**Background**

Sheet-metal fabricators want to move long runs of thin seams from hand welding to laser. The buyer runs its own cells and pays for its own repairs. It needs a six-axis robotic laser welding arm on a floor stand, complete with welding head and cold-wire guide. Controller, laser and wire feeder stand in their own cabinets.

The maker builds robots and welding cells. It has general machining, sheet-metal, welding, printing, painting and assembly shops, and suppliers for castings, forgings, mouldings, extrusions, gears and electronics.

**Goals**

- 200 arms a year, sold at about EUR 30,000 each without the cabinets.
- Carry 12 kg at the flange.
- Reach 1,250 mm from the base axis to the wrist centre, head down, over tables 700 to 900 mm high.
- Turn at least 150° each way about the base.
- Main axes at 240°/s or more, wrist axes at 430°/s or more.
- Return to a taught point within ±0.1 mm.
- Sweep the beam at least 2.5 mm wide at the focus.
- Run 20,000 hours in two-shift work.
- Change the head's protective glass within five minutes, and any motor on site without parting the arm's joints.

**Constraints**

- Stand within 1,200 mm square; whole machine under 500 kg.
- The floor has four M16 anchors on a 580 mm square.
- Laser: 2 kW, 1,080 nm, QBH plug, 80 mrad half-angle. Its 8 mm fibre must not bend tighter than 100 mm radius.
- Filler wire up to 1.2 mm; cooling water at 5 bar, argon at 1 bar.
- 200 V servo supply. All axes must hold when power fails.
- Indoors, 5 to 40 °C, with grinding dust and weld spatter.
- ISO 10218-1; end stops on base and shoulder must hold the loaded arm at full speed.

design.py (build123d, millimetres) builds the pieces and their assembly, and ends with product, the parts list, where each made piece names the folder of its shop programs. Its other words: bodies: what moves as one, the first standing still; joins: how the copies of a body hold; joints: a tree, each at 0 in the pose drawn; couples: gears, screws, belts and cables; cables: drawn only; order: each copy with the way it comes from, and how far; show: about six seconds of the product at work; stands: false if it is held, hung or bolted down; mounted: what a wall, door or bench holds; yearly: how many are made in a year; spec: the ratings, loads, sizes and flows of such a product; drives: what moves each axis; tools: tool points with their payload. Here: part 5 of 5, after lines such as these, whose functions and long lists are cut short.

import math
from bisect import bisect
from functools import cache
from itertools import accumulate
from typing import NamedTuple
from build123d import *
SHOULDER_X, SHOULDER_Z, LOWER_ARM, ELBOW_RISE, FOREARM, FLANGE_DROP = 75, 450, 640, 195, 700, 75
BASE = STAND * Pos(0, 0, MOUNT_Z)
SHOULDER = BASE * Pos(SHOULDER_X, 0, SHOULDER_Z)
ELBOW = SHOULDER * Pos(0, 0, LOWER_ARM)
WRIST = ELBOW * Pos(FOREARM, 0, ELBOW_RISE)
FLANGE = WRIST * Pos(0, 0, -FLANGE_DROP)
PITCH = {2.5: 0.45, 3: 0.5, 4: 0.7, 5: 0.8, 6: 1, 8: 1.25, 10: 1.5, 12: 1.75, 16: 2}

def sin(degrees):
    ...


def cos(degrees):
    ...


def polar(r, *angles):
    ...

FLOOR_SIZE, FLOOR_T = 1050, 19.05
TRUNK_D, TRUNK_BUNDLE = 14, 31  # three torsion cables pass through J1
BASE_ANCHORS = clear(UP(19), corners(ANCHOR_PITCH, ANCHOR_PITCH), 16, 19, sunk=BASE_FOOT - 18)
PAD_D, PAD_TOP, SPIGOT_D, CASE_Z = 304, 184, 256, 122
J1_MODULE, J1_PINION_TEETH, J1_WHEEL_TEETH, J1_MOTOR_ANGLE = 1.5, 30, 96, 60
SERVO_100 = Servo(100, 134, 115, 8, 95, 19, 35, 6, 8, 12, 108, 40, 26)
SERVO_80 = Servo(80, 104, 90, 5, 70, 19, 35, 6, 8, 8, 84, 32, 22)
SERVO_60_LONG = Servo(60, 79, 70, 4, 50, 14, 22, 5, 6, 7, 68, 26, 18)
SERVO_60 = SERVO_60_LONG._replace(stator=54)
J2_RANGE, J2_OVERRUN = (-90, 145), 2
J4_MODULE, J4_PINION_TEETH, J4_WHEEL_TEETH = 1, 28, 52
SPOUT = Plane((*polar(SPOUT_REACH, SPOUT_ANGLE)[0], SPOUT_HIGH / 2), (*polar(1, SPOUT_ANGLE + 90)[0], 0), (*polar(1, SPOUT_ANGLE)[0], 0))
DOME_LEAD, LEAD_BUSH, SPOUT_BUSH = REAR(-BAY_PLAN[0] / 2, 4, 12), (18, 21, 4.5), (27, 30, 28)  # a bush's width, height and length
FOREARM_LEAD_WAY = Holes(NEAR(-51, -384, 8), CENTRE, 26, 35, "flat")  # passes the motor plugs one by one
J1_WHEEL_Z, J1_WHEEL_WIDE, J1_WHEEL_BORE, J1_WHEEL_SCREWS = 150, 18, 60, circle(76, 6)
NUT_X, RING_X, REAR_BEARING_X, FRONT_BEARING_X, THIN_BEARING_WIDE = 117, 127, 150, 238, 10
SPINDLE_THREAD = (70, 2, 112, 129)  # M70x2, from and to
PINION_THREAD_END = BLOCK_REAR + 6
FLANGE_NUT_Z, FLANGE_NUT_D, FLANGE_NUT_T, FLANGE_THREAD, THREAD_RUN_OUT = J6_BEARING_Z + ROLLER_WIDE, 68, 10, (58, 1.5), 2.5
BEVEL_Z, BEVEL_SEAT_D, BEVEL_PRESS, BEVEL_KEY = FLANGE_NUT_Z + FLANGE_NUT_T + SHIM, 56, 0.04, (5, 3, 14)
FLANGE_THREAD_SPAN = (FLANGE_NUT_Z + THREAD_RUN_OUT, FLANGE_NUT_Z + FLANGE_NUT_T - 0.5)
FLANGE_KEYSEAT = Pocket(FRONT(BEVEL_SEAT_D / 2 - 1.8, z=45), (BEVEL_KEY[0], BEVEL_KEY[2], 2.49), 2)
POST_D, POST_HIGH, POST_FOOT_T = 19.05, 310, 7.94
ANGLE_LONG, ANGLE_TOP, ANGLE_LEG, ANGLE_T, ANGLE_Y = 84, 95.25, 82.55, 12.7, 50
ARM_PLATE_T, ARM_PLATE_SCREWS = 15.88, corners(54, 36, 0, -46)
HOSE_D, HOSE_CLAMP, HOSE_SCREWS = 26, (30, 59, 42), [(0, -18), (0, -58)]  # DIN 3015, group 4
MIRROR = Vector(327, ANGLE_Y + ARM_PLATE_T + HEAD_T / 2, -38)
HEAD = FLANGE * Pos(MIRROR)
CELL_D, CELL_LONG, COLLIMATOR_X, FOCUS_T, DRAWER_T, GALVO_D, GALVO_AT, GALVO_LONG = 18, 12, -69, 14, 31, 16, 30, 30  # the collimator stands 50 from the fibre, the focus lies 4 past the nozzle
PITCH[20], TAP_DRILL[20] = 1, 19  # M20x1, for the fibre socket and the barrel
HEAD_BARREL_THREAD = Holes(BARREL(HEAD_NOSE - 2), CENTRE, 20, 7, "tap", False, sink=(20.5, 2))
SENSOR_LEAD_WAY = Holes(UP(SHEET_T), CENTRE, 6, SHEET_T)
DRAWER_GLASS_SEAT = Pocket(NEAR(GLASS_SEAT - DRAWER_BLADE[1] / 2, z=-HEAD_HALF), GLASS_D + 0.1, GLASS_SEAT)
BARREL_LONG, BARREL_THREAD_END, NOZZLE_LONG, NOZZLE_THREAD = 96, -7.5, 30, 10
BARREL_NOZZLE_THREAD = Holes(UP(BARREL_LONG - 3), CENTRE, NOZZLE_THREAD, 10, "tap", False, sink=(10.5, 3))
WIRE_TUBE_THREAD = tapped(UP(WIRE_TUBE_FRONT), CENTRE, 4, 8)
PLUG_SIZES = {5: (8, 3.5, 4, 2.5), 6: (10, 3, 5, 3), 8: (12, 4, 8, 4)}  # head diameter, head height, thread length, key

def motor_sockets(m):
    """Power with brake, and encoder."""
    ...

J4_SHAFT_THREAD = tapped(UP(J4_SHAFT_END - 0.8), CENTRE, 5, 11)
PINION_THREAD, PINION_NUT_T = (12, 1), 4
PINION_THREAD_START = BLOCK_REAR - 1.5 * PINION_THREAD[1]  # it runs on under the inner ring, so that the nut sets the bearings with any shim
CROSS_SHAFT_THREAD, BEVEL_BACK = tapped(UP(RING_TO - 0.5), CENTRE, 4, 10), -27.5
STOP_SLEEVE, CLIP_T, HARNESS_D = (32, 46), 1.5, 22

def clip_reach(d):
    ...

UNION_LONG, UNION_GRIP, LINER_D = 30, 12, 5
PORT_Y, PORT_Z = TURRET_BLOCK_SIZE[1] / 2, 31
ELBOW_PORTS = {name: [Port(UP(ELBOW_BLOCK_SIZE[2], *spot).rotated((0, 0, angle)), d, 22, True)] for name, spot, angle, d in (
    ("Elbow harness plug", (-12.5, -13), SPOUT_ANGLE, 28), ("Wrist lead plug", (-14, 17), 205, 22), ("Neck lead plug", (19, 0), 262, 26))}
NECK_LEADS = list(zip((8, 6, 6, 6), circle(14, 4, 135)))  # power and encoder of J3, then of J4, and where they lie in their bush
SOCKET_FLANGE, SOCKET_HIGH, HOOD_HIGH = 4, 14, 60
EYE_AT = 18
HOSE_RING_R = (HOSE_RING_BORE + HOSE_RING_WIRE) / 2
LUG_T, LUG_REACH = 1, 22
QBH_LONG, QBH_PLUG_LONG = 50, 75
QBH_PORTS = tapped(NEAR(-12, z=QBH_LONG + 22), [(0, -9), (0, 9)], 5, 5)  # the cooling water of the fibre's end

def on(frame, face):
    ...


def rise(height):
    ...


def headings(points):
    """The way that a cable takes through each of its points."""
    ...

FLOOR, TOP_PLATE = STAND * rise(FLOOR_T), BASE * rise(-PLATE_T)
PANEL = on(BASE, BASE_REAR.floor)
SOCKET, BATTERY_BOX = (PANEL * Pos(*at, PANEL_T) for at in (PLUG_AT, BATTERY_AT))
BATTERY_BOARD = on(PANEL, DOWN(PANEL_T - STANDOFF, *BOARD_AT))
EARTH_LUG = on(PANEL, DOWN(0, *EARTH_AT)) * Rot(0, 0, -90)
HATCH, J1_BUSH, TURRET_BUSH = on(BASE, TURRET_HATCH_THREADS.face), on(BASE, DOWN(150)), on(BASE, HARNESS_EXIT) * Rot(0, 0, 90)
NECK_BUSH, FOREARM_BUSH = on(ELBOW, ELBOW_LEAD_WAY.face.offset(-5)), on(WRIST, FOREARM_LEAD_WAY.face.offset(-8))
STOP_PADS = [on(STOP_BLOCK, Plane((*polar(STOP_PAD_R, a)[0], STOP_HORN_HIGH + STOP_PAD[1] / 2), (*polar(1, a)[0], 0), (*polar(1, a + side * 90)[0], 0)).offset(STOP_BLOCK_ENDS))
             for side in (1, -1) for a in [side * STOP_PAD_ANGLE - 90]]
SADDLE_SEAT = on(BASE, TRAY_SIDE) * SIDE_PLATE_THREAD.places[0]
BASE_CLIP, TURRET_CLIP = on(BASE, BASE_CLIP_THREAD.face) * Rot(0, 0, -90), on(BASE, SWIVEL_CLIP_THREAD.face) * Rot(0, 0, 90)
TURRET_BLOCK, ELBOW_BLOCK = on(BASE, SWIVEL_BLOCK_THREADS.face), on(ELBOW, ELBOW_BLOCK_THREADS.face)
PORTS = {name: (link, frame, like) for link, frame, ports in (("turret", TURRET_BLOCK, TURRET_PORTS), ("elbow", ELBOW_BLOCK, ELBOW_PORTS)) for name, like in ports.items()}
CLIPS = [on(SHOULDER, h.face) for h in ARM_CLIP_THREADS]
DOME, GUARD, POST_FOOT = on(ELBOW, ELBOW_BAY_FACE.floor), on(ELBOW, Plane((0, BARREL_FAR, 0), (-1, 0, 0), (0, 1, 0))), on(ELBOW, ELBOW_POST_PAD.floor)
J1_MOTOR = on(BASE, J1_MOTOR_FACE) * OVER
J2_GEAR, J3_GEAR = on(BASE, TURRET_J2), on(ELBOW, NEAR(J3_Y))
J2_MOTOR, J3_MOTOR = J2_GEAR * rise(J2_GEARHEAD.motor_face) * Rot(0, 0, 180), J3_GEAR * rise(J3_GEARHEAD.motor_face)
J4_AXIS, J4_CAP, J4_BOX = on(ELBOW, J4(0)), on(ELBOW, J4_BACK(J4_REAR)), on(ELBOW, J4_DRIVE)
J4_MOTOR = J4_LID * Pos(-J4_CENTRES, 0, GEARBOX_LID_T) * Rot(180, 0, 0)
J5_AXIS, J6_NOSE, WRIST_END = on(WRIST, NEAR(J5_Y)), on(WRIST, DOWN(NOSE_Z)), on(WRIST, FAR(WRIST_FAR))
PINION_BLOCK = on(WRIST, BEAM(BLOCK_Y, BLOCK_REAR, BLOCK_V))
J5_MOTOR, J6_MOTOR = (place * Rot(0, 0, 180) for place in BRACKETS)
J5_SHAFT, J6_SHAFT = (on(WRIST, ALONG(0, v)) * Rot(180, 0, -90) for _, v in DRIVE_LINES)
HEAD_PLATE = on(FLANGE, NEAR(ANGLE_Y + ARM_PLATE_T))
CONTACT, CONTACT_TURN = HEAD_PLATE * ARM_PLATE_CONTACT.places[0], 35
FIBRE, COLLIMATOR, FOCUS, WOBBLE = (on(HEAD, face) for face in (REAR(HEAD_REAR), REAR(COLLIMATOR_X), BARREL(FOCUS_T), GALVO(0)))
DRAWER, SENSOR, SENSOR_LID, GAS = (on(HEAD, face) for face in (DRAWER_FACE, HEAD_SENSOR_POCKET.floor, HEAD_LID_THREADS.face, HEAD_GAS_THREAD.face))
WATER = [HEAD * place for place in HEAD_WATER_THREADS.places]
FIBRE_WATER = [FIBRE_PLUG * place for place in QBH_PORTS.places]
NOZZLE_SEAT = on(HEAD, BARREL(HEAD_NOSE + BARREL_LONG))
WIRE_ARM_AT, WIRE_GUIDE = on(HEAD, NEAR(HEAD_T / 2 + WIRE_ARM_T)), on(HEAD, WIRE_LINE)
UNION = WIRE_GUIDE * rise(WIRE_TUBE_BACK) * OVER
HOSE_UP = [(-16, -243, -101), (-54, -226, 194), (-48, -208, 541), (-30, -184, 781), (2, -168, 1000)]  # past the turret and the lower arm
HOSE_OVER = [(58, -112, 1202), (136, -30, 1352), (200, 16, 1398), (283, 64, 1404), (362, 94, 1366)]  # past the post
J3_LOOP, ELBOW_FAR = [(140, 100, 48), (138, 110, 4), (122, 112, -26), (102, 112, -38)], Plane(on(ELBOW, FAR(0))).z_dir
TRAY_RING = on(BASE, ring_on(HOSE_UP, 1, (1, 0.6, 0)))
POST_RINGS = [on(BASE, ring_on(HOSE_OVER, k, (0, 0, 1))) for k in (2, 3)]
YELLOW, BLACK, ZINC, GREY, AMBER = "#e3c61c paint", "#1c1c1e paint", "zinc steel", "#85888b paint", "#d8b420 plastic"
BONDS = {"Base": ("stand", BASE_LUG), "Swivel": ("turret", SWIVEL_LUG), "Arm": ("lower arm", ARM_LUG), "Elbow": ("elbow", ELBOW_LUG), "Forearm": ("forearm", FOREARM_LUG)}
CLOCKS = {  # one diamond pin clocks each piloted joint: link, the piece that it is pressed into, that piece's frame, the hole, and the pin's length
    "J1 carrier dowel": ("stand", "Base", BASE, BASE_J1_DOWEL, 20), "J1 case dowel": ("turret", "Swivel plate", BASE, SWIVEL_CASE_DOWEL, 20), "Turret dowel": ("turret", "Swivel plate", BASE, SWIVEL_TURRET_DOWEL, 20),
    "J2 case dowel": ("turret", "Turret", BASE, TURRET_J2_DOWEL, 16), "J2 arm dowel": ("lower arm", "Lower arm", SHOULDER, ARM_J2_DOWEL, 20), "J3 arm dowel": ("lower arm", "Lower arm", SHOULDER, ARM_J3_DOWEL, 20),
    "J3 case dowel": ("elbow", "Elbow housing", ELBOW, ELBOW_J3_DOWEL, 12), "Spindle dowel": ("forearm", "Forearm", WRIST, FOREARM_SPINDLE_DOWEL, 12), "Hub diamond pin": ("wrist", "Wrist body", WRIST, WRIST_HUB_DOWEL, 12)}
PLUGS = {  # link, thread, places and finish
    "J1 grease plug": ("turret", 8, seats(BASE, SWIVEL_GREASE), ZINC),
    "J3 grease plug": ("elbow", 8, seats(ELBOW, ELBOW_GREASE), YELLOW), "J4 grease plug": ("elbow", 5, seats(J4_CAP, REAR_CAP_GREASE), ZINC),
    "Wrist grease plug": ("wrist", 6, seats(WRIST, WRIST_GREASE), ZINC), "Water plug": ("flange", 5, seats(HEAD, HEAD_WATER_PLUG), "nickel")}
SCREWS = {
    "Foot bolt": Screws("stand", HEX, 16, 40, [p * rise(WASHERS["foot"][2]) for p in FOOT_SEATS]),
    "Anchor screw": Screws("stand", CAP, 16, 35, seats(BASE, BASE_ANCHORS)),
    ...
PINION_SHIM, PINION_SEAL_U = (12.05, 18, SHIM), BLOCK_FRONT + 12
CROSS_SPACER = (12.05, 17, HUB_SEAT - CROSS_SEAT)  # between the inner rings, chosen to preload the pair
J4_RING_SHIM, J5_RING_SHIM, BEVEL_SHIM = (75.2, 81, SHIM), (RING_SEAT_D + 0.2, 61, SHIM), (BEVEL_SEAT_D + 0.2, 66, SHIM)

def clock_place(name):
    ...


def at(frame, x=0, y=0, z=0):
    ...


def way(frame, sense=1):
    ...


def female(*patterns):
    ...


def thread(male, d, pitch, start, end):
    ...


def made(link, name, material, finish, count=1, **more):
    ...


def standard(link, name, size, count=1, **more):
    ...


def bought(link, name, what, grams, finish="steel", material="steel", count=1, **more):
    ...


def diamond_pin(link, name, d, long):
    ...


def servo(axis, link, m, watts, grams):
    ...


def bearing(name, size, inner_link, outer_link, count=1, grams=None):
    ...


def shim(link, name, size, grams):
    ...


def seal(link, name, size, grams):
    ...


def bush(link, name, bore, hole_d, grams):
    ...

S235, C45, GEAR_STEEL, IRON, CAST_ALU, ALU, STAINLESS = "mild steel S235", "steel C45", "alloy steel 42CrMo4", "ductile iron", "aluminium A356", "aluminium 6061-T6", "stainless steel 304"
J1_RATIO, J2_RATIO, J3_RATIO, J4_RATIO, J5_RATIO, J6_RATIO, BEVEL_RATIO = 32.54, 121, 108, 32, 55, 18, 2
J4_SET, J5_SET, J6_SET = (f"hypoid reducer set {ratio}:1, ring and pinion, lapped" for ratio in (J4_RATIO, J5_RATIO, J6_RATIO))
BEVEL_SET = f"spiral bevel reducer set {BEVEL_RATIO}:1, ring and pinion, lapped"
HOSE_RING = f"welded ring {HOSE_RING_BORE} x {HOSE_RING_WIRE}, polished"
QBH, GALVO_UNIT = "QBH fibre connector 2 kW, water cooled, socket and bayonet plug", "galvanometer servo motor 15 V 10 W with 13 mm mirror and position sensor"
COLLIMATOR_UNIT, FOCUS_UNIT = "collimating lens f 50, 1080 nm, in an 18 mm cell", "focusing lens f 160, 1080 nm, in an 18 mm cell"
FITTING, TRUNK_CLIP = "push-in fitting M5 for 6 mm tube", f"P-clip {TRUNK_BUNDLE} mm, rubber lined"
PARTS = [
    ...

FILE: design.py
    made("elbow", "Post foot", S235, ZINC),
    made("elbow", "Post", ALU, "aluminium"),
    bought("elbow", "Eye bolt", "eye bolt DIN 580 M8", 60, ZINC, threads=thread(True, 8, PITCH[8], 0, -13)),
    bought("elbow", "Post hose ring", HOSE_RING, 11, "stainless steel", "stainless steel", len(POST_RINGS)),

    made("forearm", "J4 spindle", C45, "steel", threads=thread(True, *SPINDLE_THREAD)),
    made("forearm", "J4 liner", "acetal (POM)", "black plastic"),
    made("forearm", "J4 spacer sleeve", C45, "steel"),
    *bearing("J4 front", "6816", "forearm", "elbow", grams=150),
    *bearing("J4 rear", "6815", "forearm", "elbow", grams=140),
    bought("forearm", "J4 preload spacer", "ground spacer ring 75 x 81 x 2, in steps of 0.02", 11),
    seal("elbow", "J4 front seal", "J4 front", 50),
    bought("forearm", "J4 ring key", "parallel key DIN 6885 low form, 8 x 5 x 18", 5),
    bought("forearm", "J4 hypoid ring", J4_SET, 770),
    shim("forearm", "J4 ring shim", J4_RING_SHIM, 2.8),
    bought("forearm", "J4 lock nut", "slotted lock nut M70x2, thin, self-locking", 130, threads=thread(False, *SPINDLE_THREAD[:2], 0, RING_X - NUT_X)),
    made("elbow", "Rear cap", ALU, YELLOW),
    seal("elbow", "J4 rear seal", "J4 rear", 25),
    made("elbow", "J4 gearbox", ALU, YELLOW),
    made("elbow", "J4 gearbox lid", ALU, YELLOW),
    standard("elbow", "Gearbox dowel", "ISO2338 4x10"),
    diamond_pin("elbow", "Gearbox diamond pin", 4, 10),
    bought("J4 pinion shaft", "J4 hypoid pinion", J4_SET, 90, threads=female(J4_SHAFT_THREAD)),
    *bearing("J4 pinion", "7301 B", "J4 pinion shaft", "elbow", 2, 60),
    shim("J4 pinion shaft", "J4 pinion shim", PINION_SHIM, 0.6),
    bought("J4 pinion shaft", "J4 pinion spacer", "ground spacer ring 12 x 18 x 3, in steps of 0.01", 3.3),
    bought("J4 pinion shaft", "J4 shaft washer", "countersunk end washer M5, 15.5 x 2.5", 2.5),
    bought("J4 pinion shaft", "J4 wheel key", "parallel key DIN 6885, 4 x 4 x 12", 1.4),
    made("J4 pinion shaft", "J4 wheel", GEAR_STEEL, "steel"),
    *servo("J4", "elbow", SERVO_60_LONG, 400, 1700),
    made("J4 rotor", "J4 pinion", GEAR_STEEL, "steel"),
    bought("J4 rotor", "J4 pinion washer", "thick washer DIN 6340, size 6", 4.6),

    made("forearm", "Forearm", CAST_ALU, YELLOW),
    made("forearm", "Forearm cover", CAST_ALU, YELLOW),
    bush("forearm", "Forearm bush", 12, FOREARM_LEAD_WAY.d, 6),
    made("forearm", "Pinion block", ALU, "aluminium"),
    standard("forearm", "Block dowel", "ISO2338 5x16"),
    diamond_pin("forearm", "Block diamond pin", 5, 16),
    made("forearm", "Motor bracket", ALU, "aluminium", 2),
    *servo("J5", "forearm", SERVO_60_LONG, 400, 1700),  # 1.27 N m through 55:1 at 55% gives 38 N m: J5's 26, and the 8.5 that J6 puts on it
    *servo("J6", "forearm", SERVO_60, 200, 1300),
    *(part for axis, hypoid in (("J5", J5_SET), ("J6", J6_SET)) for part in (
        bought(f"{axis} rotor", f"{axis} coupling", "double-disc coupling 27 x 32 with clamp hubs, 3.3 N m, bores 14 keyed and 5/16 in", 38, "aluminium", "aluminium"),
        bought(f"{axis} rotor", f"{axis} hypoid pinion", hypoid, 80, threads=thread(True, *PINION_THREAD, PINION_THREAD_START, PINION_THREAD_END)),
        shim(f"{axis} rotor", f"{axis} pinion shim", PINION_SHIM, 0.6),
        seal("forearm", f"{axis} pinion seal", "pinion", 5),
        bought(f"{axis} rotor", f"{axis} pinion nut", "slotted lock nut M12x1, size KM 1, self-locking", 7, threads=thread(False, *PINION_THREAD, 0, PINION_NUT_T)),
        *bearing(f"{axis} pinion", "7201 B", f"{axis} rotor", "forearm", 2, 36))),
    made("J6 rotor", "J6 drive shaft", "hardened shaft steel", "steel"),
    bought("J6 rotor", "J6 clamp coupling", "rigid clamp coupling 24 x 35, slit, with four screws, bores 5/16 in", 38, "aluminium", "aluminium"),

    *bearing("J5", "RB 4510", "wrist", "forearm", grams=150),
    made("forearm", "J5 clamp ring", S235, "steel"),
    seal("forearm", "J5 seal", "wrist", 8),
    made("wrist", "J5 hub", C45, "steel"),
    bought("wrist", "J5 hypoid ring", J5_SET, 125),
    shim("wrist", "J5 ring shim", J5_RING_SHIM, 1),
    made("wrist", "Wrist body", CAST_ALU, YELLOW),
    bought("wrist", "Seal sleeve", "wear sleeve for a 55 mm lip seal, wall 0.25", 2, "stainless steel", "stainless steel"),
    made("wrist", "Wrist cap", ALU, YELLOW),
    *bearing("Bevel pinion", "7201 B", "J6 cross shaft", "wrist", grams=36),
    *bearing("Cross shaft", "7001 A", "J6 cross shaft", "wrist", grams=21),
    bought("J6 cross shaft", "Cross shaft spacer", "ground spacer ring {:.0f} x {} x {}, in steps of 0.01".format(*CROSS_SPACER), 11),
    shim("J6 cross shaft", "Bevel pinion shim", PINION_SHIM, 0.6),
    shim("J6 cross shaft", "J6 ring shim", PINION_SHIM, 0.6),
    bought("J6 cross shaft", "J6 bevel pinion", BEVEL_SET, 75, threads=female(CROSS_SHAFT_THREAD)),
    bought("J6 cross shaft", "J6 hypoid ring", J6_SET, 68),
    bought("J6 cross shaft", "Cross shaft washer", "large washer 4.3 x 15 x 1", 1.3),
    made("flange", "Tool flange", C45, "blackened steel", threads=thread(True, *FLANGE_THREAD, *FLANGE_THREAD_SPAN)),
    made("flange", "Flange nut", C45, "blackened steel", threads=thread(False, *FLANGE_THREAD, THREAD_RUN_OUT, FLANGE_NUT_T)),
    bought("flange", "J6 bevel ring", BEVEL_SET, 215),
    shim("flange", "Bevel ring shim", BEVEL_SHIM, 3.7),
    bought("flange", "Bevel ring key", "parallel key DIN 6885 low form, {} x {} x {}".format(*BEVEL_KEY), 1.5),
    *bearing("J6", "CRBS 608", "flange", "wrist", grams=94),
    made("wrist", "J6 clamp ring", ALU, YELLOW),
    seal("wrist", "J6 lower seal", "J6", 10),
    seal("wrist", "J6 upper seal", "wrist", 8),

    standard("flange", "Tool dowel", "ISO2338 5x10"),
    diamond_pin("flange", "Tool diamond pin", 5, 10),
    made("flange", "Head angle", ALU, GREY),
    made("flange", "Head plate", ALU, GREY),
    bought("flange", "Hose clamp", f"two-shell hose clamp DIN 3015, group 4, for {HOSE_D} mm, with cover plate", 60, "black plastic", "PA6"),
    standard("flange", "Tilt washer", "ISO7089 M6", 2),
    bought("flange", "Contact terminal", "crimp ring terminal M8 with a toothed eye, 2.5 mm2", 3, "brass", "brass"),
    standard("flange", "Contact washer", "ISO7089 M8"),
    made("flange", "Head body", ALU, "aluminium", threads=female(HEAD_BARREL_THREAD)),
    bought("flange", "Fibre socket", QBH, 130, "stainless steel", "stainless steel", threads=thread(True, 20, 1, 0, -8)),
    bought("flange", "Fibre plug", QBH, 120, "stainless steel", "stainless steel", threads=female(QBH_PORTS)),
    bought("flange", "Fibre water fitting", FITTING, 5, "nickel", "brass", 2, threads=thread(True, 5, PITCH[5], 0, -4)),
    bought("flange", "Collimator cell", COLLIMATOR_UNIT, 9, BLACK, "stainless steel"),
    bought("flange", "Collimator lens", COLLIMATOR_UNIT, 1.3, "clear", "glass"),
    bought("flange", "Galvo", GALVO_UNIT, 34, BLACK),
    bought("mirror", "Galvo mirror", GALVO_UNIT, 5, "chrome"),
    bought("flange", "Focus cell", FOCUS_UNIT, 9, BLACK, "stainless steel"),
    bought("flange", "Focus lens", FOCUS_UNIT, 1.3, "clear", "glass"),
    made("flange", "Glass drawer", ALU, "aluminium"),
    bought("flange", "Cover glass", "protective window, fused silica, 18 x 2", 1.1, "clear", "glass"),
    bought("flange", "Press ring", "spring-energised PTFE press ring 15 x 18, 2.2 high when free", 0.3, "white plastic", "PTFE"),  # drawn as fitted, squeezed 0.4 between the glass and the barrel's spigot
    bush("flange", "Sensor bush", 3, SENSOR_LEAD_WAY.d, 0.2),
    made("flange", "Sensor board", "FR4", "green plastic"),
    made("flange", "Sensor lid", STAINLESS, "stainless steel"),
    bought("flange", "Water fitting", FITTING, 5, "nickel", "brass", 2, threads=thread(True, 5, PITCH[5], 0, -4)),
    bought("flange", "Gas fitting", FITTING, 5, "nickel", "brass", threads=thread(True, 5, PITCH[5], 0, -4)),
    made("flange", "Barrel", "stainless steel 303", "stainless steel", threads=thread(True, 20, 1, -2, BARREL_THREAD_END) + female(BARREL_NOZZLE_THREAD)),
    made("flange", "Nozzle", "copper", "copper", threads=thread(True, NOZZLE_THREAD, PITCH[NOZZLE_THREAD], -3, -11)),
    made("flange", "Wire arm", ALU, "aluminium"),
    made("flange", "Wire clamp", "stainless steel 303", "stainless steel"),
    made("flange", "Wire tube", "stainless steel 303", "stainless steel", threads=female(WIRE_TUBE_THREAD)),
    made("flange", "Wire tip", "copper", "copper", threads=thread(True, 4, PITCH[4], -1, -6)),
    bought("flange", "Liner union", "compression union, 1/4 in tube to 5 mm wire liner, with swaged ferrules", 14, "nickel", "brass"),
    *(diamond_pin(link, name, h.d, long) for name, (link, _, _, h, long) in CLOCKS.items()),
    *(standard(s.link, name, f"{s.standard} M{s.d}x{s.length}", len(s.places), finish=s.finish) for name, s in SCREWS.items()),
    *(bought(link, name, f"blanking plug M{d} with captive NBR sealing ring", d - 3.5, finish, "brass", len(places), threads=thread(True, d, PITCH[d], 0, -PLUG_SIZES[d][2]))
      for name, (link, d, places, finish) in PLUGS.items()),
]
PIECES = {name: entry for _, name, _, entry in PARTS}
COUNTS = {name: count for _, name, count, _ in PARTS}


def copies(*names):
    """All copies of the pieces named; a copy or a group stands for itself."""
    return [copy for name in names for copy in ([f"{name}-{k + 1}" for k in range(COUNTS[name])] if name in COUNTS else [name])]


def joined(how, host, *names):
    return [[copy, *copies(host), how] for copy in copies(*names)]


def hinge(name, on_link, moves, frame, limits=None, sense=1):
    return {"name": name, "type": "hinge", "on": on_link, "moves": moves, "at": at(frame), "axis": way(frame, sense), **({"range": limits} if limits else {})}


def geared(follows, drive, ratio, follower, driver, unit=True):
    return {"follows": follows, "drive": drive, "ratio": ratio, "between": copies(follower, driver), **({"unit": True} if unit else {})}


def drive(axis, rated, peak, speed, **more):
    return {"joint": axis, "by": copies(f"{axis} stator", f"{axis} rotor"), "rated": rated, "peak": peak, "speed": speed, "brake": True, **more}


def first(*names):
    return {"put": copies(*names)}


def put(frame, travel, *names):
    """A step of assembly along a frame's axis: from above its face, or with a negative travel from below."""
    return {"put": copies(*names), "from": way(frame, math.copysign(1, travel)), "travel": abs(travel)}


def steer(frame, name, *moves):
    """A step of several straight moves, given in a frame, from the piece's place outward."""
    return {"put": copies(name), "path": [at(Location((0, 0, 0), frame.orientation), *move) for move in moves]}


def fasten(name):
    return put(SCREWS[name].places[0], SCREWS[name].length + 15, name)


def close(name):
    return put(PLUGS[name][2][0], 20, name)


def bond(name):
    return [put(BONDS[name][1], 10, f"{name} earth terminal"), fasten(f"{name} earth screw")]


def clock(name):
    return put(clock_place(name), 25, name)


def group(name, *steps):
    return {"group": name, "steps": list(steps)}


def motor(axis):
    return [f"{axis} {part}" for part in ("stator", "rotor", "brake", "encoder")]


def rings(name, copy=1):
    return f"{name} inner ring-{copy}", f"{name} outer ring-{copy}"


def gear_motor(axis, frame):
    return [group(f"{axis} motor", first(*motor(axis)), put(frame, 40, f"{axis} input gear"), fasten(f"{axis} input screw")),
            group(f"{axis} drive", first(f"{axis} reducer case", f"{axis} reducer carrier"), put(frame, -90, f"@{axis} motor"), fasten(f"{axis} motor screw"))]


def spur_motor(axis, frame):
    return group(f"{axis} motor", first(*motor(axis)), put(frame, 40, f"{axis} pinion"), put(frame, 10, f"{axis} pinion washer"), fasten(f"{axis} pinion screw"))


def wrist_motor(axis, frame, copy):
    return group(f"{axis} motor", first(*motor(axis)), put(frame, 30, f"Motor bracket-{copy}"), fasten(f"{axis} motor screw"), put(frame, 40, f"{axis} coupling"))


def wrist_shaft(axis, frame):
    return [put(frame, -25, f"{axis} pinion seal"), put(frame, -15, *rings(f"{axis} pinion")), put(frame, 15, *rings(f"{axis} pinion", 2)),
            group(f"{axis} shimmed pinion", first(f"{axis} hypoid pinion"), put(frame, 90, f"{axis} pinion shim")), put(frame, -90, f"@{axis} shimmed pinion"), put(frame, 50, f"{axis} pinion nut")]


def slide_on(axis):
    """A wrist motor is lowered into the groove of its pad and slid onto its shaft."""
    return steer(PINION_BLOCK, f"@{axis} motor", (-18, 0, 0), (0, 0, 70))


ORDER = [
    group("pedestal", first("Pedestal foot"), put(BASE, 30, "Pedestal column"), put(BASE, 360, "Gusset"), put(BASE, 30, "Pedestal top"), put(BASE, 20, "Base dowel", "Base diamond pin")),
    first("Floor plate"), put(BASE, 30, "@pedestal"), put(BASE, 10, "Foot washer"), fasten("Foot bolt"),

    group("J1 reducer", first("J1 reducer carrier", "J1 reducer case", "J1 centre gear"), put(BASE, 20, "J1 wheel"), fasten("J1 wheel screw")),
    spur_motor("J1", J1_MOTOR),
    group("turret", first("Swivel plate"), clock("J1 case dowel"), clock("Turret dowel"), put(BASE, -60, "@J1 reducer"), fasten("J1 case screw"), put(BASE, 15, "J1 seal"), put(BASE, 60, "@J1 motor"), fasten("J1 motor screw"), close("J1 grease plug"),
          put(BASE, 20, "Turret connector block"), fasten("Turret block screw"), *bond("Swivel"), put(BASE, 20, "Turret clip"), fasten("Turret clip screw"),
          put(BASE, 200, "Turret"), fasten("Turret screw"), put(J2_GEAR, 50, "Turret bush")),
    group("panel", first("Connector plate"), put(PANEL, 15, "Standoff"), put(PANEL, -10, "Earth terminal"), fasten("Earth screw"), put(PANEL, 25, "Base socket"), put(PANEL, 60, "Battery box"), fasten("Socket screw"), put(PANEL, -20, "Battery board"), fasten("Battery board screw")),
    group("foot", first("Base"), put(BASE, 85, "J1 stop pin"), put(BASE, 60, "J1 stop pad"), clock("J1 carrier dowel"), put(BASE, 100, "@turret"), fasten("J1 carrier screw"), put(BASE, -200, "Cable tube"), fasten("Cable tube screw"),
          put(J1_BUSH, 140, "J1 bush"), put(BASE_CLIP, 60, "Base clip"), fasten("Base clip screw"), *bond("Base"), put(PANEL, 70, "@panel"), fasten("Panel screw")),
    put(BASE, 30, "@foot"), *(steer(BASE, copy, (0, 0, 55), (*spot, 0)) for copy, spot in zip(copies("Anchor screw"), BASE_ANCHORS.spots)),

    *gear_motor("J2", J2_MOTOR), clock("J2 case dowel"), put(J2_GEAR, 280, "@J2 drive"), fasten("J2 case screw"), fasten("Spare stop plug"),
    group("J2 stop", first("J2 stop block"), put(J2_GEAR, -15, "J2 stop dowel", "J2 stop diamond pin"), *(put(place, 25, pad) for place, pad in zip(STOP_PADS, copies("J2 stop pad")))), put(J2_GEAR, 40, "@J2 stop"), fasten("J2 stop screw"),
    group("lower arm", first("Lower arm"), clock("J2 arm dowel"), clock("J3 arm dowel"), *bond("Arm")), put(J2_GEAR, 70, "@lower arm"), fasten("J2 arm screw"), fasten("J2 grease plug"),
    *gear_motor("J3", J3_MOTOR),
    group("elbow", first("Elbow housing"), put(NECK_BUSH, 15, "Neck bush"), clock("J3 case dowel"), put(J3_GEAR, 220, "@J3 drive"), fasten("J3 case screw"), close("J3 grease plug"), put(GUARD, 80, "Motor guard"), fasten("Guard screw")),
    put(J3_GEAR, -40, "@elbow"), fasten("J3 arm screw"), fasten("J3 drain plug"),

    group("J5 hub", first("J5 hub"), put(J5_AXIS, 15, "J5 ring shim"), put(J5_AXIS, 15, "J5 hypoid ring")),
    group("shimmed bevel pinion", first("J6 bevel pinion"), put(J5_AXIS, 45, "Bevel pinion shim")),
    group("J6 clamp", first("J6 clamp ring"), put(FLANGE, 15, "J6 lower seal")),
    group("flange", first("Tool flange"), put(FLANGE, 110, "@J6 clamp"), put(FLANGE, 110, *rings("J6")), put(FLANGE, 110, "Flange nut"), put(FLANGE, 110, "Bevel ring shim"),
          put(on(FLANGE, FLANGE_KEYSEAT.floor), 10, "Bevel ring key"), put(FLANGE, 110, "J6 bevel ring"), put(FLANGE, -15, "Tool dowel", "Tool diamond pin")),
    wrist_motor("J5", J5_MOTOR, 1), wrist_motor("J6", J6_MOTOR, 2),
    group("pinion block", first("Pinion block"), *wrist_shaft("J5", J5_SHAFT), *wrist_shaft("J6", J6_SHAFT), put(J6_SHAFT, 25, "J6 clamp coupling"), put(J6_SHAFT, 25, "J6 drive shaft")),
    group("wrist body", first("Wrist body"), put(J5_AXIS, 10, "Seal sleeve")),
    group("spindle", first("J4 spindle"), put(J4_AXIS, 210, "J4 liner")),
    group("forearm", first("Forearm"), put(J5_AXIS, 45, "J5 seal"), put(J5_AXIS, 40, *rings("J5")), put(J5_AXIS, 30, "J5 clamp ring"), fasten("J5 ring screw"),
          put(J5_AXIS, -20, "@wrist body"), put(J5_AXIS, 40, "Hub diamond pin"), put(J5_AXIS, 45, "@J5 hub"), fasten("Hub screw"), put(J5_AXIS, -110, *rings("Bevel pinion")), put(J5_AXIS, -130, "@shimmed bevel pinion"),
          put(J5_AXIS, 40, "Cross shaft spacer"), put(J5_AXIS, 30, *rings("Cross shaft")), put(J5_AXIS, 25, "J6 ring shim"), put(J5_AXIS, 25, "J6 hypoid ring"), put(J5_AXIS, 20, "Cross shaft washer"), fasten("Cross shaft screw"),
          put(FLANGE, -110, "@flange"), fasten("J6 ring screw"), put(FLANGE, 30, "J6 upper seal"), put(WRIST_END, 15, "Wrist cap"), fasten("Wrist cap screw"), close("Wrist grease plug"),
          put(J5_AXIS, 50, "Forearm bush"), *bond("Forearm"), put(J5_AXIS, 30, "Block dowel", "Block diamond pin"),
          put(J5_AXIS, 50, "@pinion block"), fasten("Pinion block screw"), slide_on("J5"), slide_on("J6"), fasten("Bracket screw"),
          *(put(place, 15, plug) for place, plug in zip(SCREWS["Forearm grease plug"].places, copies("Forearm grease plug"))), clock("Spindle dowel"), put(J4_AXIS, -25, "@spindle"), fasten("Spindle screw")),
    put(J4_AXIS, 30, *rings("J4 front")), put(J4_AXIS, 20, "J4 front seal"), put(J4_AXIS, 200, "@forearm"),
    put(J4_AXIS, -170, "J4 spacer sleeve"), put(J4_AXIS, -100, "J4 preload spacer"), put(J4_AXIS, -100, *rings("J4 rear")), put(J4_AXIS, -100, "J4 ring shim"),
    steer(J4_AXIS, "J4 ring key", (6, 0, 0), (0, 0, -90)), put(J4_AXIS, -90, "J4 hypoid ring"), put(J4_AXIS, -65, "J4 lock nut"),
    group("rear cap", first("Rear cap"), put(J4_CAP, 15, "J4 rear seal")), put(J4_CAP, 35, "@rear cap"), fasten("Rear cap screw"), close("J4 grease plug"),
    spur_motor("J4", J4_MOTOR),
    group("J4 shimmed pinion", first("J4 hypoid pinion"), put(J4_BOX, 50, "J4 pinion shim")),
    group("J4 gearbox", first("J4 gearbox"), put(J4_BOX, -15, *rings("J4 pinion")), put(J4_BOX, -50, "@J4 shimmed pinion"), put(J4_BOX, 35, "J4 pinion spacer"), put(J4_BOX, 35, *rings("J4 pinion", 2)),
          steer(J4_BOX, "J4 wheel key", (4, 0, 0), (0, 0, 30)), put(J4_BOX, 30, "J4 wheel"), put(J4_BOX, 10, "J4 shaft washer"), fasten("J4 shaft screw"), put(J4_BOX, 15, "Gearbox dowel", "Gearbox diamond pin"), put(J4_BOX, 15, "J4 gearbox lid")),
    put(J4_BOX, 45, "@J4 gearbox"), fasten("J4 gearbox screw"), put(J4_BOX, 40, "@J4 motor"), fasten("J4 motor screw"),

    steer(BASE, "Harness plug", (0, -20, 0), (40, 0, 0), (0, -190, 0)), put(DOME, 230, "Trunk plug"),
    *(steer(BASE, copy, (0, 0, 10), (0, 30, 0), (x, 0, 0), (0, 130, 0)) for copy, x in zip(copies("Power lead plug"), (28, 3))),
    *(steer(BASE, copy, (0, 10, 0), (x, 0, 0), (0, 140, 0)) for copy, x in zip(copies("Encoder lead plug"), (34, 10))),
    put(DOME, 20, "Elbow connector block"), fasten("Elbow block screw"), *bond("Elbow"), *(put(DOME, 40, name) for name in ELBOW_PORTS),
    group("elbow cover", first("Elbow cover"), put(DOME, -25, "Grommet"), put(DOME, -35, "Spout bush")),
    put(DOME, 40, "@elbow cover"), fasten("Elbow cover screw"), put(DOME, 60, "Harness clip"), fasten("Clip screw"),
    put(DOME, 40, "Forearm cover"), fasten("Forearm cover screw"), put(DOME, 20, "Tray side plate"), fasten("Tray side screw"), put(DOME, 15, "Tie saddle"), fasten("Saddle screw"),
    put(BASE, 15, "Tray lid"), fasten("Tray lid screw"),
    put(HATCH, 70, "Turret hatch"), fasten("Hatch screw"),
    group("post", first("Post foot"), put(BASE, 20, "Post"), fasten("Post screw"), put(BASE, 20, "Eye bolt")), put(BASE, 20, "@post"), fasten("Post foot screw"), put(BASE, 40, "Post hose ring"), put(DOME, 40, "Tray hose ring"), put(DOME, -60, "Lead tie"),

    group("drawer", first("Glass drawer"), put(on(DRAWER, DRAWER_GLASS_SEAT.floor), 10, "Cover glass"), put(on(DRAWER, DRAWER_GLASS_SEAT.floor), 10, "Press ring")),
    group("wire guide", first("Wire arm"), put(WIRE_ARM_AT, 15, "Wire clamp"), fasten("Wire clamp screw"), put(WIRE_GUIDE, -50, "Wire tube"), fasten("Wire set screw"), put(WIRE_GUIDE, 10, "Wire tip"), put(UNION, 15, "Liner union")),
    group("head", first("Head body"), put(FIBRE, 65, "Collimator cell", "Collimator lens"), put(FOCUS, 45, "Focus cell", "Focus lens"), fasten("Lens set screw"),
          put(WOBBLE, 100, "Galvo", "Galvo mirror"), fasten("Galvo set screw"), put(FIBRE, 15, "Fibre socket", "Fibre plug"), put(FIBRE, 10, "Water fitting"), put(GAS, 10, "Fibre water fitting"), close("Water plug"), put(GAS, 10, "Gas fitting"),
          put(SENSOR, 15, "Sensor board"), fasten("Sensor screw"), put(SENSOR, 10, "Sensor lid"), fasten("Sensor lid screw"), put(SENSOR, 10, "Sensor bush"), put(DRAWER, 35, "@drawer"), fasten("Drawer screw"),
          put(FOCUS, 25, "Barrel"), put(FOCUS, 15, "Nozzle"), put(SENSOR, 40, "@wire guide"), fasten("Wire arm screw")),
    put(FLANGE, -20, "Head angle"), fasten("Tool screw"), put(SENSOR, 20, "Head plate"), fasten("Head plate screw"), put(SENSOR, 20, "Hose clamp"), fasten("Hose clamp screw"),
    put(SENSOR, 20, "@head"), put(HEAD_PLATE, 10, "Tilt washer"), fasten("Tilt screw"),
    put(HEAD_PLATE, 10, "Contact terminal"), put(HEAD_PLATE, 10, "Contact washer"), fasten("Contact screw"), put(PANEL, 25, "Base plug", "Base latch"),
]


def via(link, frame, *points):
    return [(link, (frame * Pos(*p)).position) for p in points]


def plug_in(link, frame, m, socket):
    """The last stretch of a lead, into the side of a motor's power (0) or encoder (1) socket."""
    s = motor_sockets(m)[socket]
    return via(link, frame, *((s.X + 0.08 * m.frame + out, s.Y, s.Z + 0.3 * m.encoder) for out in (0.12 * m.frame, 0)))


def from_plug(name, copy=0):
    """The first stretch of a cable, straight out of its plug on a connector block."""
    link, frame, ports = PORTS[name]
    return via(link, frame * ports[copy].tail, (0, 0, 0), (0, 0, 4))


def alongside(stops, off):
    """The way of one lead in a bundle, which starts off the bundle's middle by a vector."""
    out = []
    for (link, p), along in zip(stops, headings([p for _, p in stops])):
        off = (off - along * off.dot(along)).normalized() * off.length
        out.append((link, p + off))
    return out


def cable(d, finish, *stretches):
    stops = [stop for stretch in stretches for stop in stretch]
    ways = headings([p for _, p in stops])
    return {"d": d, "finish": finish, "through": [[link, [round(c, 1) for c in p], [round(c, 3) for c in w]] for (link, p), w in zip(stops, ways)]}


RUBBER, WATER_TUBE, EARTH, POLES = "black rubber", "#2a5fb0 plastic", "#8fae2a plastic", ("red plastic", "black plastic")
FLOOR_EDGE, HOSE_END = -FLOOR_SIZE / 2, (HOSE_CLAMP[0] / 2 + 10, ANGLE_Y + ARM_PLATE_T + HOSE_CLAMP[2] / 2, MIRROR.Z)
IN_CLIP = [(clip_reach(HARNESS_D), y, HARNESS_D / 2 + CLIP_T) for y in (-7, 7)]
POST_EYE = POST_FOOT * rise(POST_FOOT_T + POST_HIGH + EYE_AT)
UP_THE_ARM = [*via("lower arm", SHOULDER, (-14, -162, 330), (-12, -156, 410), (-10, -140, 480)), *via("lower arm", CLIPS[1], *IN_CLIP), *via("lower arm", SHOULDER, (-16, -142, 600), (-10, -161, 660)),
              *via("elbow", ELBOW, (28, -159, 58), (72, -137, 70), (90, -115, 77)), *via("elbow", on(DOME, SPOUT), (1, 6, 18), (0, 0, 0), (0, 0, -SPOUT_BUSH[2])), *from_plug("Elbow harness plug")[::-1]]
UP_THE_NECK = [*via("elbow", ELBOW, (152, 58, 76), (152, 44, 76), (166, 16, 92), (186, -4, 110), (200, -26, 125), (208, -44, 136), (212, -68, 139), (214, -88, 153)), *from_plug("Neck lead plug")[::-1]]
TRUNK_LOW, TRUNK_BEND, TUBE_BEND, FITTING_OUT = 17, 51, 33, 18  # the trunk's height and radius under J1; water and gas tubes keep a radius of 30 or more, and enter their fittings straight
TRUNK_ENDS = [[(-36, -90, 202), (-80, -68, 211)], [(-22, -82, 212), (-56, -60, 215)], [(-6, -73, 199), (-32, -52, 209)]]


def from_lug(name):
    return via(*BONDS[name], (-LUG_REACH, 0, 2.9), (-LUG_REACH - 8, 0, 4))


def trunk(copy, u, v):
    """One of the three cables through J1, u and v off the bundle's middle. It is free for 0.7 m between the two clips: 240 degrees a metre, on cable rated for 360."""
    reach, over = clip_reach(TRUNK_BUNDLE), TRUNK_BUNDLE / 2 + CLIP_T
    return cable(TRUNK_D, RUBBER, via("stand", SOCKET, (2 * u, v, -18), (2 * u, v, -30)), via("stand", BASE, (-215, -u, 42 + v)), via("stand", BASE_CLIP, *((reach - u, y, over - v) for y in (-7, 7))),
                 via("stand", BASE, (-85, -u, 24 + v), *((x - TRUNK_BEND, -u, TRUNK_LOW + TRUNK_BEND + z) for x, z in polar(TRUNK_BEND - v, 270, 315, 360)), (-v, -u, 120), (-v, -u, 186)),
                 via("turret", BASE, (-v, -u - 4, 270), (20 - 0.7 * v, -u - 10, 322 + 0.7 * v), (70, -u - 10, 346 + v), (116 + v, -u - 12, 318 + v / 2), (128 + v, -u - 22, 262), (112 + 0.8 * v + 0.4 * u, -0.8 * u - 58, 216 - 0.6 * v + u / 2), (70, -u - 82, 202 - v)),
                 via("turret", TURRET_CLIP, *((reach - u, y, over - v) for y in (-7, 7))), via("turret", BASE, *TRUNK_ENDS[copy]), from_plug("Trunk plug", copy)[::-1])


def neck_lead(k, *stretches):
    """One of the four leads of J3 and J4, from their plug through the neck and its bush."""
    d, (u, v) = NECK_LEADS[k]
    return cable(d, RUBBER, alongside(UP_THE_NECK, (NECK_BUSH * Pos(u, v)).position - NECK_BUSH.position)[::-1], via("elbow", NECK_BUSH, (u, v, 10)), *stretches)


def from_hose(y, z):
    return via("flange", FLANGE * Pos(*HOSE_END), (0, y, z), (25, 1.5 * y, 1.5 * z))


def arch(fitting, toward, angle, drift=0):
    """A tube leaves a fitting and bends through an angle toward a direction, drifting sideways as it goes."""
    face = Plane(fitting.position, Plane(toward).z_dir, Plane(fitting).z_dir)
    return via("flange", face.location, (0, 0, 4), *((TUBE_BEND * (1 - cos(a)), drift * a / angle, FITTING_OUT + TUBE_BEND * sin(a)) for a in range(0, angle + 1, 30)))


# The controller and the laser stand in their own cabinets. Rails:
#   200 V three-phase from six servo amplifiers, peak 29 A (J1, J2), 16 A (J3), 7 A (J4, J5), 4 A (J6): connection cable, base socket, harness, each motor's power lead.
#   24 V 3 A from the controller's brake output to the six spring-closed brakes, in the same power leads.
#   5 V 1.5 A and one serial pair for each absolute encoder: the encoder leads. With the controller off, the 6 V cells feed them through the battery board.
#   +-15 V 1 A from the laser's wobble driver to the galvo, and 12 V 20 mA to the sensor board, whose thermistor stops the laser: both in the process hose.
#   The base socket has 65 contacts: J1 and J2 on the 40 A modules, J3 and J4 on the 16 A one, J5, J6 and the brakes on the 10 A ones, the encoders on the signal module; 46 are in use.
#   Through J1 pass three cables, each with a plug that passes the tube: power and brakes of J1 and J2, those of J3 to J6, and all encoders.
#   The turret's block hands them on to the four leads of J1 and J2 and to the harness; the elbow's block parts the harness into the four leads of J3 and J4 and the wrist cable.
#   The controller's breaker and the amplifiers' current limits protect these lines; the battery board fuses the cells.
#   The harness's earth core is bonded to plate, base, swivel plate, lower arm, elbow and forearm; the green and yellow lead earths the head.
#   The two-channel stop buttons on cabinet and pendant drop the amplifiers' contactors, close the brakes and block the laser.
CABLES = [
    # connection cable, and the harness up through J1
    cable(26, RUBBER, via("stand", FLOOR, (FLOOR_EDGE, 320, 13), (-440, 280, 15), (-400, 180, 22), (-425, 80, 70), (-490, 25, 200), (-510, 4, 350)), via("stand", SOCKET, (0, -8, 140), (0, 0, HOOD_HIGH + 20))),
    *(trunk(copy, *spot) for copy, spot in enumerate(polar((TRUNK_BUNDLE - TRUNK_D - 0.5) / 2, 30, 270, 150))),
    # protective earth, and plus and minus from the cells to their board and on to the encoders' pins
    cable(3, EARTH, via("stand", EARTH_LUG, (-LUG_REACH, 0, 2.9), (-LUG_REACH - 8, 0, 10), (-LUG_REACH - 4, 0, 26)), via("stand", SOCKET, (62, -8, -38), (50, 0, -32), (48, 0, -18))),

    *(cable(1.5, colour, via("stand", BATTERY_BOX, (-17, 0, -46 + 3 * k), (-32, 0, -44 + 3 * k)), via("stand", BATTERY_BOARD, (25 + 2 * k, 0, 22), (25 + 2 * k, 0, 6))) for k, colour in enumerate(POLES)),
    *(cable(1.5, colour, via("stand", BATTERY_BOARD, (-25 - 2 * k, 0, 6), (-25 - 2 * k, -2, 24), (-25 - 2 * k, -14, 32)), via("stand", SOCKET, (-50 - 2 * k, -10, -32), (-50 - 2 * k, -8, -18))) for k, colour in enumerate(POLES)),
    # the earth bonds of the castings
    cable(3, EARTH, from_lug("Base"), via("stand", BASE, (-160, -44, 44), (-240, -40, 62)), via("stand", SOCKET, (40, 0, -34), (40, 0, -18))),
    cable(3, EARTH, from_lug("Swivel"), via("turret", TURRET_BLOCK, (14, -50, 7), (2, -26, 9), (2, -PORT_Y, 9))),
    cable(3, EARTH, from_lug("Arm"), via("lower arm", SHOULDER, (12, -134, 226), (-6, -156, 262)), UP_THE_ARM),  # inside the harness's wrap
    cable(3, EARTH, from_lug("Elbow"), via("elbow", ELBOW_BLOCK, (11, 37, 5), (13, 32, 5))),
    cable(3, EARTH, from_lug("Forearm"), via("forearm", WRIST, (-382, -66, 10))),
    # J1 and J2: power with brake, and encoder
    cable(9, RUBBER, from_plug("Power lead plug", 1), via("turret", BASE, (-34, 26, 300), (-20, 24, 332)), plug_in("turret", J1_MOTOR, SERVO_100, 0)),
    cable(6, RUBBER, from_plug("Encoder lead plug", 1), via("turret", BASE, (-52, 90, 232), (-34, 84, 272), (-22, 52, 310), (-8, 26, 318), (14, 10, 366), (30, 12, 362)), plug_in("turret", J1_MOTOR, SERVO_100, 1)),
    cable(9, RUBBER, from_plug("Power lead plug", 0), via("turret", BASE, (-52, 22, 310), (-20, 14, 385), (12, 38, 426), (13, 55, 441), (-3, 116, 435)), plug_in("turret", J2_MOTOR, SERVO_100, 0)),
    cable(6, RUBBER, from_plug("Encoder lead plug", 0), via("turret", BASE, (-76, 88, 232), (-60, 72, 275), (-42, 44, 340), (-16, 22, 412), (10, 20, 450), (15, 50, 463), (5, 104, 466), (6, 128, 469)), plug_in("turret", J2_MOTOR, SERVO_100, 1)),
    # the wrapped harness through the lower arm
    cable(HARNESS_D, "#b4b2b6 plastic", from_plug("Harness plug"), via("turret", BASE, (-120, -80, 215), (-88, -142, 215), (-24, -171, 215)), via("turret", TURRET_BUSH, (0, 0, -30), (0, 0, -4), (0, 0, 8)),
          via("turret", BASE, (124, -188, 233), (144, -211, 270)), via("lower arm", SHOULDER, (65, -216, -18), (36, -196, 85)), via("lower arm", CLIPS[0], *IN_CLIP),
          via("lower arm", SHOULDER, (-13, -160, 250)), UP_THE_ARM),
    # J3 and J4, through the neck: power with brake, and encoder; two ties hold J3's loop together
    neck_lead(0, alongside(via("elbow", ELBOW, *J3_LOOP), ELBOW_FAR * -3), via("elbow", ELBOW, (76, 108, -28), (62, 110, 2)), plug_in("elbow", J3_MOTOR, SERVO_80, 0)),
    neck_lead(1, alongside(via("elbow", ELBOW, *J3_LOOP), ELBOW_FAR * 4), via("elbow", ELBOW, (72, 116, -36)), plug_in("elbow", J3_MOTOR, SERVO_80, 1)),
    neck_lead(2, via("elbow", ELBOW, (154, 108, 68), (136, 146, 46)), plug_in("elbow", J4_MOTOR, SERVO_60_LONG, 0)),
    neck_lead(3, via("elbow", ELBOW, (146, 106, 70), (134, 130, 34)), plug_in("elbow", J4_MOTOR, SERVO_60_LONG, 1)),
    # J5 and J6, through the J4 bore
    cable(12, RUBBER, from_plug("Wrist lead plug"), via("elbow", on(DOME, DOME_LEAD), (0, 0, -6), (0, 0, 8)),
          via("elbow", ELBOW, (82, -78, 172), (50, -54, 142), (26, -18, 160), (46, -2, 190), (84, 0, ELBOW_RISE), (150, 0, ELBOW_RISE)), via("forearm", WRIST, (-436, 10, 4), (-396, 2, 7), (-384, -27, 8), (-384, -45, 8), (-382, -66, 10))),
    *(cable(5, RUBBER, via("forearm", WRIST, (-382, -66, 10)), plug_in("forearm", J6_MOTOR, SERVO_60, k)) for k in (0, 1)),
    *(cable(5, RUBBER, via("forearm", WRIST, (-382, -66, 10), (-350, y, 9), (-300, y, 9), (-262, y, 18)), plug_in("forearm", J5_MOTOR, SERVO_60_LONG, k)) for k, y in ((0, -68), (1, -88))),
    # the process hose, in a braided sleeve. It runs freely through three rings, two on the post's straps and one tied to the turret: the wrist draws up to 250 from its loop on the floor, with some 20 N, and its own weight takes that back.
    # The clamp on the head plate takes the pull. The head's earth lead climbs beside it and joins it at the post.
    cable(HOSE_D, RUBBER, via("stand", FLOOR, (FLOOR_EDGE, -430, 13), (-330, -440, 15), (-150, -400, 30), (-50, -310, 110)), via("stand", BASE, HOSE_UP[0]), via("turret", BASE, HOSE_UP[1]),
          via("lower arm", BASE, *HOSE_UP[2:]), via("elbow", BASE, *HOSE_OVER), via("forearm", BASE, (490, 114, 1274)), via("flange", FLANGE, (-125, 94, -18), (-HOSE_END[0], *HOSE_END[1:]), HOSE_END)),
    cable(8, "#3a3c40 plastic", via("elbow", POST_EYE, (-13, -13, -2), (-32, -10, -40)), via("elbow", POST_RINGS[0], (HOSE_RING_R, 0, 0))),
    cable(8, "#3a3c40 plastic", via("elbow", POST_EYE, (13, 13, -2), (22, 32, -40)), via("elbow", POST_RINGS[1], (HOSE_RING_R, 0, 0))),
    cable(2, "black plastic", via("turret", SADDLE_SEAT, (-6.5, 0, 8), (-8, -12, 12)), via("turret", TRAY_RING, (HOSE_RING_R, 0, 0))),
    cable(3, EARTH, via("stand", FLOOR, (FLOOR_EDGE, -470, 3), (-300, -480, 4), (-170, -466, 12), (-100, -430, 44), (-62, -360, 124)), via("stand", BASE, (-62, -268, -120)), via("turret", BASE, (-74, -236, 150), (-70, -232, 260)),
          via("lower arm", BASE, (-28, -226, 541), (-8, -206, 781), (14, -196, 990)), via("elbow", BASE, (52, -164, 1150), (116, -78, 1286), (172, -8, 1376))),
    # out of the hose: fibre, water through the fibre plug and the head and back, gas, galvo, sensor, wire liner and earth lead
    cable(8, RUBBER, from_hose(0, 0), via("flange", FIBRE, (0, 0, QBH_LONG + QBH_PLUG_LONG))),
    cable(6, WATER_TUBE, from_hose(6, -2)[:1], via("flange", HEAD, (-288, 13, -4), (-272, 23, -5)), arch(FIBRE_WATER[1], FIBRE, 150)[::-1]),
    cable(6, WATER_TUBE, arch(FIBRE_WATER[0], FIBRE, 270, -22), via("flange", WATER[0], (0, 0, 40), (0, 0, 4))),
    cable(6, WATER_TUBE, from_hose(2, -8), via("flange", WATER[1], (0, -6, 110), (0, -2, 50), (0, 0, 4))),
    cable(6, RUBBER, from_hose(8, 0), via("flange", HEAD, (-235, 22, -8), (-185, 26, -14), (-90, 30, -14)), arch(GAS, FIBRE, 120, 6)[::-1]),
    cable(4, RUBBER, from_hose(0, 8), via("flange", HEAD, (-200, 2, 22), (-120, 0, 30)), via("flange", WOBBLE, (0, 0, 84), (0, 0, GALVO_AT + GALVO_LONG))),
    cable(3, RUBBER, from_hose(6, 6), via("flange", HEAD, (-200, 16, 16), (-80, 24, 22)), via("flange", SENSOR_LID, (0, -6, 16), (0, 0, 6), (0, 0, -3))),
    cable(LINER_D, RUBBER, from_hose(-4, -8), via("flange", HEAD, (-220, -2, -42), (-120, 0, -76)), via("flange", UNION, (0, 0, 45), (0, 0, 4))),
    cable(3, EARTH, from_hose(-6, 6), via("flange", FLANGE, (110, 72, -6), (150, 58, 2), (190, 45, -14), (216, 46, -48)), via("flange", CONTACT * Rot(0, 0, CONTACT_TURN), (-LUG_REACH - 6, 0, 2.9), (-LUG_REACH, 0, 2.9))),
]

WOBBLE_ANGLE = 0.6  # sweeps the focus 3.1 wide

# The joints' ranges are the bare arm's. With post, hose and head on, the set is released with these limits locked in the controller.
POST_LIMITS = {-90: 132, -60: 144, -45: 163, -30: 178, 0: 181}  # from this J2 on, J3 stops here: post and eye stay 40 off the turret and the J2 motor
REAR_FREE, REAR_J2 = (-110, 150), 125  # outside this range of J1, J2 stops here: lower arm and elbow stay 40 off the base's box, its plug and the cable
HOSE_LIMITS = {"J4": (-15, 90), "J5": (-15, 90), "J6": (-50, 90)}  # the hose draws 220 at most, isn't wound round the wrist and keeps the 100 radius that the fibre needs; the head stays off the forearm

APPROACH, RETRACT, NEXT_STATION = (-33.3, 19.5, -10.7, 3.4, 8.8, -47.5), (13.9, 6.4, -22.3, 18.5, 15.6, -6.2), (140, 30, 10, 45, 40, 45)
SEAM = [(-33.3, 22.3, -15.2, 3.5, 16.2, -48), (-25.4, 16.2, -23.3, 6.5, 18.6, -41.7), (-16.4, 11.7, -28.8, 9.9, 20.6, -34.6),
        (-6.5, 9.2, -31.7, 13.5, 22.6, -26.8), (3.9, 8.9, -32, 17, 24.7, -18.6), (13.9, 10.9, -29.8, 20, 26.8, -10.4)]


def pose(angles, seconds, wobble=0):
    move = {f"J{k + 1}": angle for k, angle in enumerate(angles)}
    assert move["J3"] <= max(stop for since, stop in POST_LIMITS.items() if move["J2"] >= since)
    assert move["J2"] <= REAR_J2 or REAR_FREE[0] <= move["J1"] <= REAR_FREE[1]
    assert all(low <= move[axis] <= high for axis, (low, high) in HOSE_LIMITS.items())
    return {"move": move | {"wobble": wobble}, "seconds": seconds}


product = {
    "name": "Robotic laser welding arm",
    "yearly": 200,
    "pieces": PIECES,
    "bodies": {link: copies(*(name for on_link, name, _, _ in PARTS if on_link == link)) for link in dict.fromkeys(part[0] for part in PARTS)},
    "joins": [
        *joined("weld", "Pedestal column", "Pedestal foot", "Pedestal top", "Gusset"), *joined("weld", "Pedestal foot", "Gusset"), *joined("weld", "Pedestal top", "Gusset"),
        *joined("press", "Pedestal top", "Base dowel", "Base diamond pin"), *joined("press", "Connector plate", "Standoff"), *joined("press", "Swivel plate", "J1 seal"),
        *joined("press", "Elbow housing", "J4 front outer ring", "J4 rear outer ring", "J4 front seal"),  # the two rings are J7 transition fits, an opposed pair that the spindle's nut holds against their shoulders
        *joined("press", "Rear cap", "J4 rear seal"),
        *joined("press", "J4 spindle", "J4 rear inner ring"), *joined("press", "J4 gearbox", "Gearbox dowel", "Gearbox diamond pin"),
        *joined("clamp", "J5 coupling", "J5 hypoid pinion", "J5 rotor"), *joined("clamp", "J6 coupling", "J6 rotor"), *joined("clamp", "J6 drive shaft", "J6 coupling", "J6 clamp coupling"), *joined("clamp", "J6 hypoid pinion", "J6 clamp coupling"),
        *joined("press", "Pinion block", "J5 pinion seal", "J6 pinion seal"), *joined("crimp", "Wire tube", "Liner union"), *([f"{name}-1", f"{host}-1", "press"] for name, (_, host, *_) in CLOCKS.items()),
        *joined("press", "Base", "J1 stop pin"), *joined("press", "J1 stop pin", "J1 stop pad"), *joined("glue", "J2 stop block", "J2 stop pad"), *joined("press", "J2 stop block", "J2 stop dowel", "J2 stop diamond pin"),
        *joined("press", "Forearm", "J5 seal"), *joined("press", "J5 hub", "J5 inner ring", "J5 hypoid ring"), *joined("press", "Wrist body", "J6 upper seal"), *joined("press", "J6 clamp ring", "J6 lower seal"),
        *joined("press", "Tool flange", "J6 inner ring", "J6 bevel ring", "Tool dowel", "Tool diamond pin"), *joined("press", "Wrist body", "Seal sleeve"), *joined("press", "Forearm", "Block dowel", "Block diamond pin", "Forearm bush"),
        *joined("press", "Cable tube", "J1 bush"), *joined("press", "Elbow housing", "Neck bush"), *joined("press", "Elbow cover", "Spout bush"),
        *joined("press", "Sensor lid", "Sensor bush"), *joined("press", "Glass drawer", "Press ring")],
    "joints": [
        hinge("J1", "stand", "turret", BASE * rise(CASE_Z), [-170, 170]),
        hinge("J2", "turret", "lower arm", J2_GEAR, list(J2_RANGE), -1),
        hinge("J3", "lower arm", "elbow", J3_GEAR, [-87, 222]),  # POST_LIMITS narrow it
        hinge("J4", "elbow", "forearm", J4_AXIS * rise(FRONT_BEARING_X), [-190, 190]),  # HOSE_LIMITS narrow this range and the next two
        hinge("J5", "forearm", "wrist", J5_AXIS, [-90, 270]),  # 180 each way from straight
        hinge("J6", "wrist", "flange", J6_NOSE, [-450, 450]),
        hinge("wobble", "flange", "mirror", WOBBLE * rise(GALVO_AT), [-WOBBLE_ANGLE, WOBBLE_ANGLE]),
        hinge("J1 centre gear", "turret", "J1 centre gear", BASE * rise(J1_WHEEL_Z)),
        hinge("J1 rotor", "turret", "J1 rotor", J1_MOTOR, sense=-1),
        hinge("J2 rotor", "turret", "J2 rotor", J2_MOTOR, sense=-1),
        hinge("J3 rotor", "elbow", "J3 rotor", J3_MOTOR),
        hinge("J4 pinion shaft", "elbow", "J4 pinion shaft", J4_BOX),
        hinge("J4 rotor", "elbow", "J4 rotor", J4_MOTOR, sense=-1),
        hinge("J5 rotor", "forearm", "J5 rotor", J5_MOTOR),
        hinge("J6 cross shaft", "wrist", "J6 cross shaft", J5_AXIS),
        hinge("J6 rotor", "forearm", "J6 rotor", J6_MOTOR)],
    "couples": [
        geared("J1 centre gear", "J1", -J1_RATIO, "J1 centre gear", "J1 reducer carrier"),
        geared("J1 rotor", "J1 centre gear", -J1_WHEEL_TEETH / J1_PINION_TEETH, "J1 pinion", "J1 wheel", False),
        geared("J2 rotor", "J2", J2_RATIO, "J2 input gear", "J2 reducer carrier"),
        geared("J3 rotor", "J3", -J3_RATIO, "J3 input gear", "J3 reducer carrier"),
        geared("J4 pinion shaft", "J4", J4_RATIO, "J4 hypoid pinion", "J4 hypoid ring"),
        geared("J4 rotor", "J4 pinion shaft", -J4_WHEEL_TEETH / J4_PINION_TEETH, "J4 pinion", "J4 wheel", False),
        geared("J5 rotor", "J5", J5_RATIO, "J5 hypoid pinion", "J5 hypoid ring"),
        geared("J6 cross shaft", "J6", -BEVEL_RATIO, "J6 bevel pinion", "J6 bevel ring"),
        geared("J6 rotor", "J6 cross shaft", J6_RATIO, "J6 hypoid pinion", "J6 hypoid ring")],  # this rotor also turns 18 times with J5
    "drives": [
        drive("J1", 490, 1225, 240), drive("J2", 600, 1500, 240), drive("J3", 245, 612, 260), drive("J4", 52, 130, 430), drive("J5", 26, 70, 450), drive("J6", 17, 45, 720, **{"with": "J5"}),
        {"joint": "wobble", "by": copies("Galvo", "Galvo mirror"), "rated": 0.01, "peak": 0.04, "speed": 2000, "brake": False}],
    "tools": [{"on": "Tool flange-1", "at": at(FLANGE), "payload_kg": 12}],
    "cables": CABLES,
    "order": ORDER,
    "stands": False,
    "mounted": ["Floor plate-1"],  # by four anchors, which come with the building
    "show": [pose(APPROACH, 1.2), pose(SEAM[0], 0.4), *(pose(angles, 0.5, wobble=WOBBLE_ANGLE * (-1) ** k) | {"steady": True} for k, angles in enumerate(SEAM[1:])),
             pose(RETRACT, 0.4), pose(NEXT_STATION, 1.2), pose([0] * 6, 1.3)],
    "spec": {"grams": 442000, "volts": 200,
             "flows": [{"of": "water", "bar": 5, "in": at(WATER[0], z=2), "out": at(WATER[1], z=2), "bore": 2},
                       {"of": "water", "bar": 5, "in": at(FIBRE_WATER[0], z=2), "out": at(FIBRE_WATER[1], z=2), "bore": 2},
                       {"of": "argon", "bar": 1, "in": at(GAS, z=2), "out": at(NOZZLE_SEAT, z=NOZZLE_LONG - 2), "bore": 2}]},
}
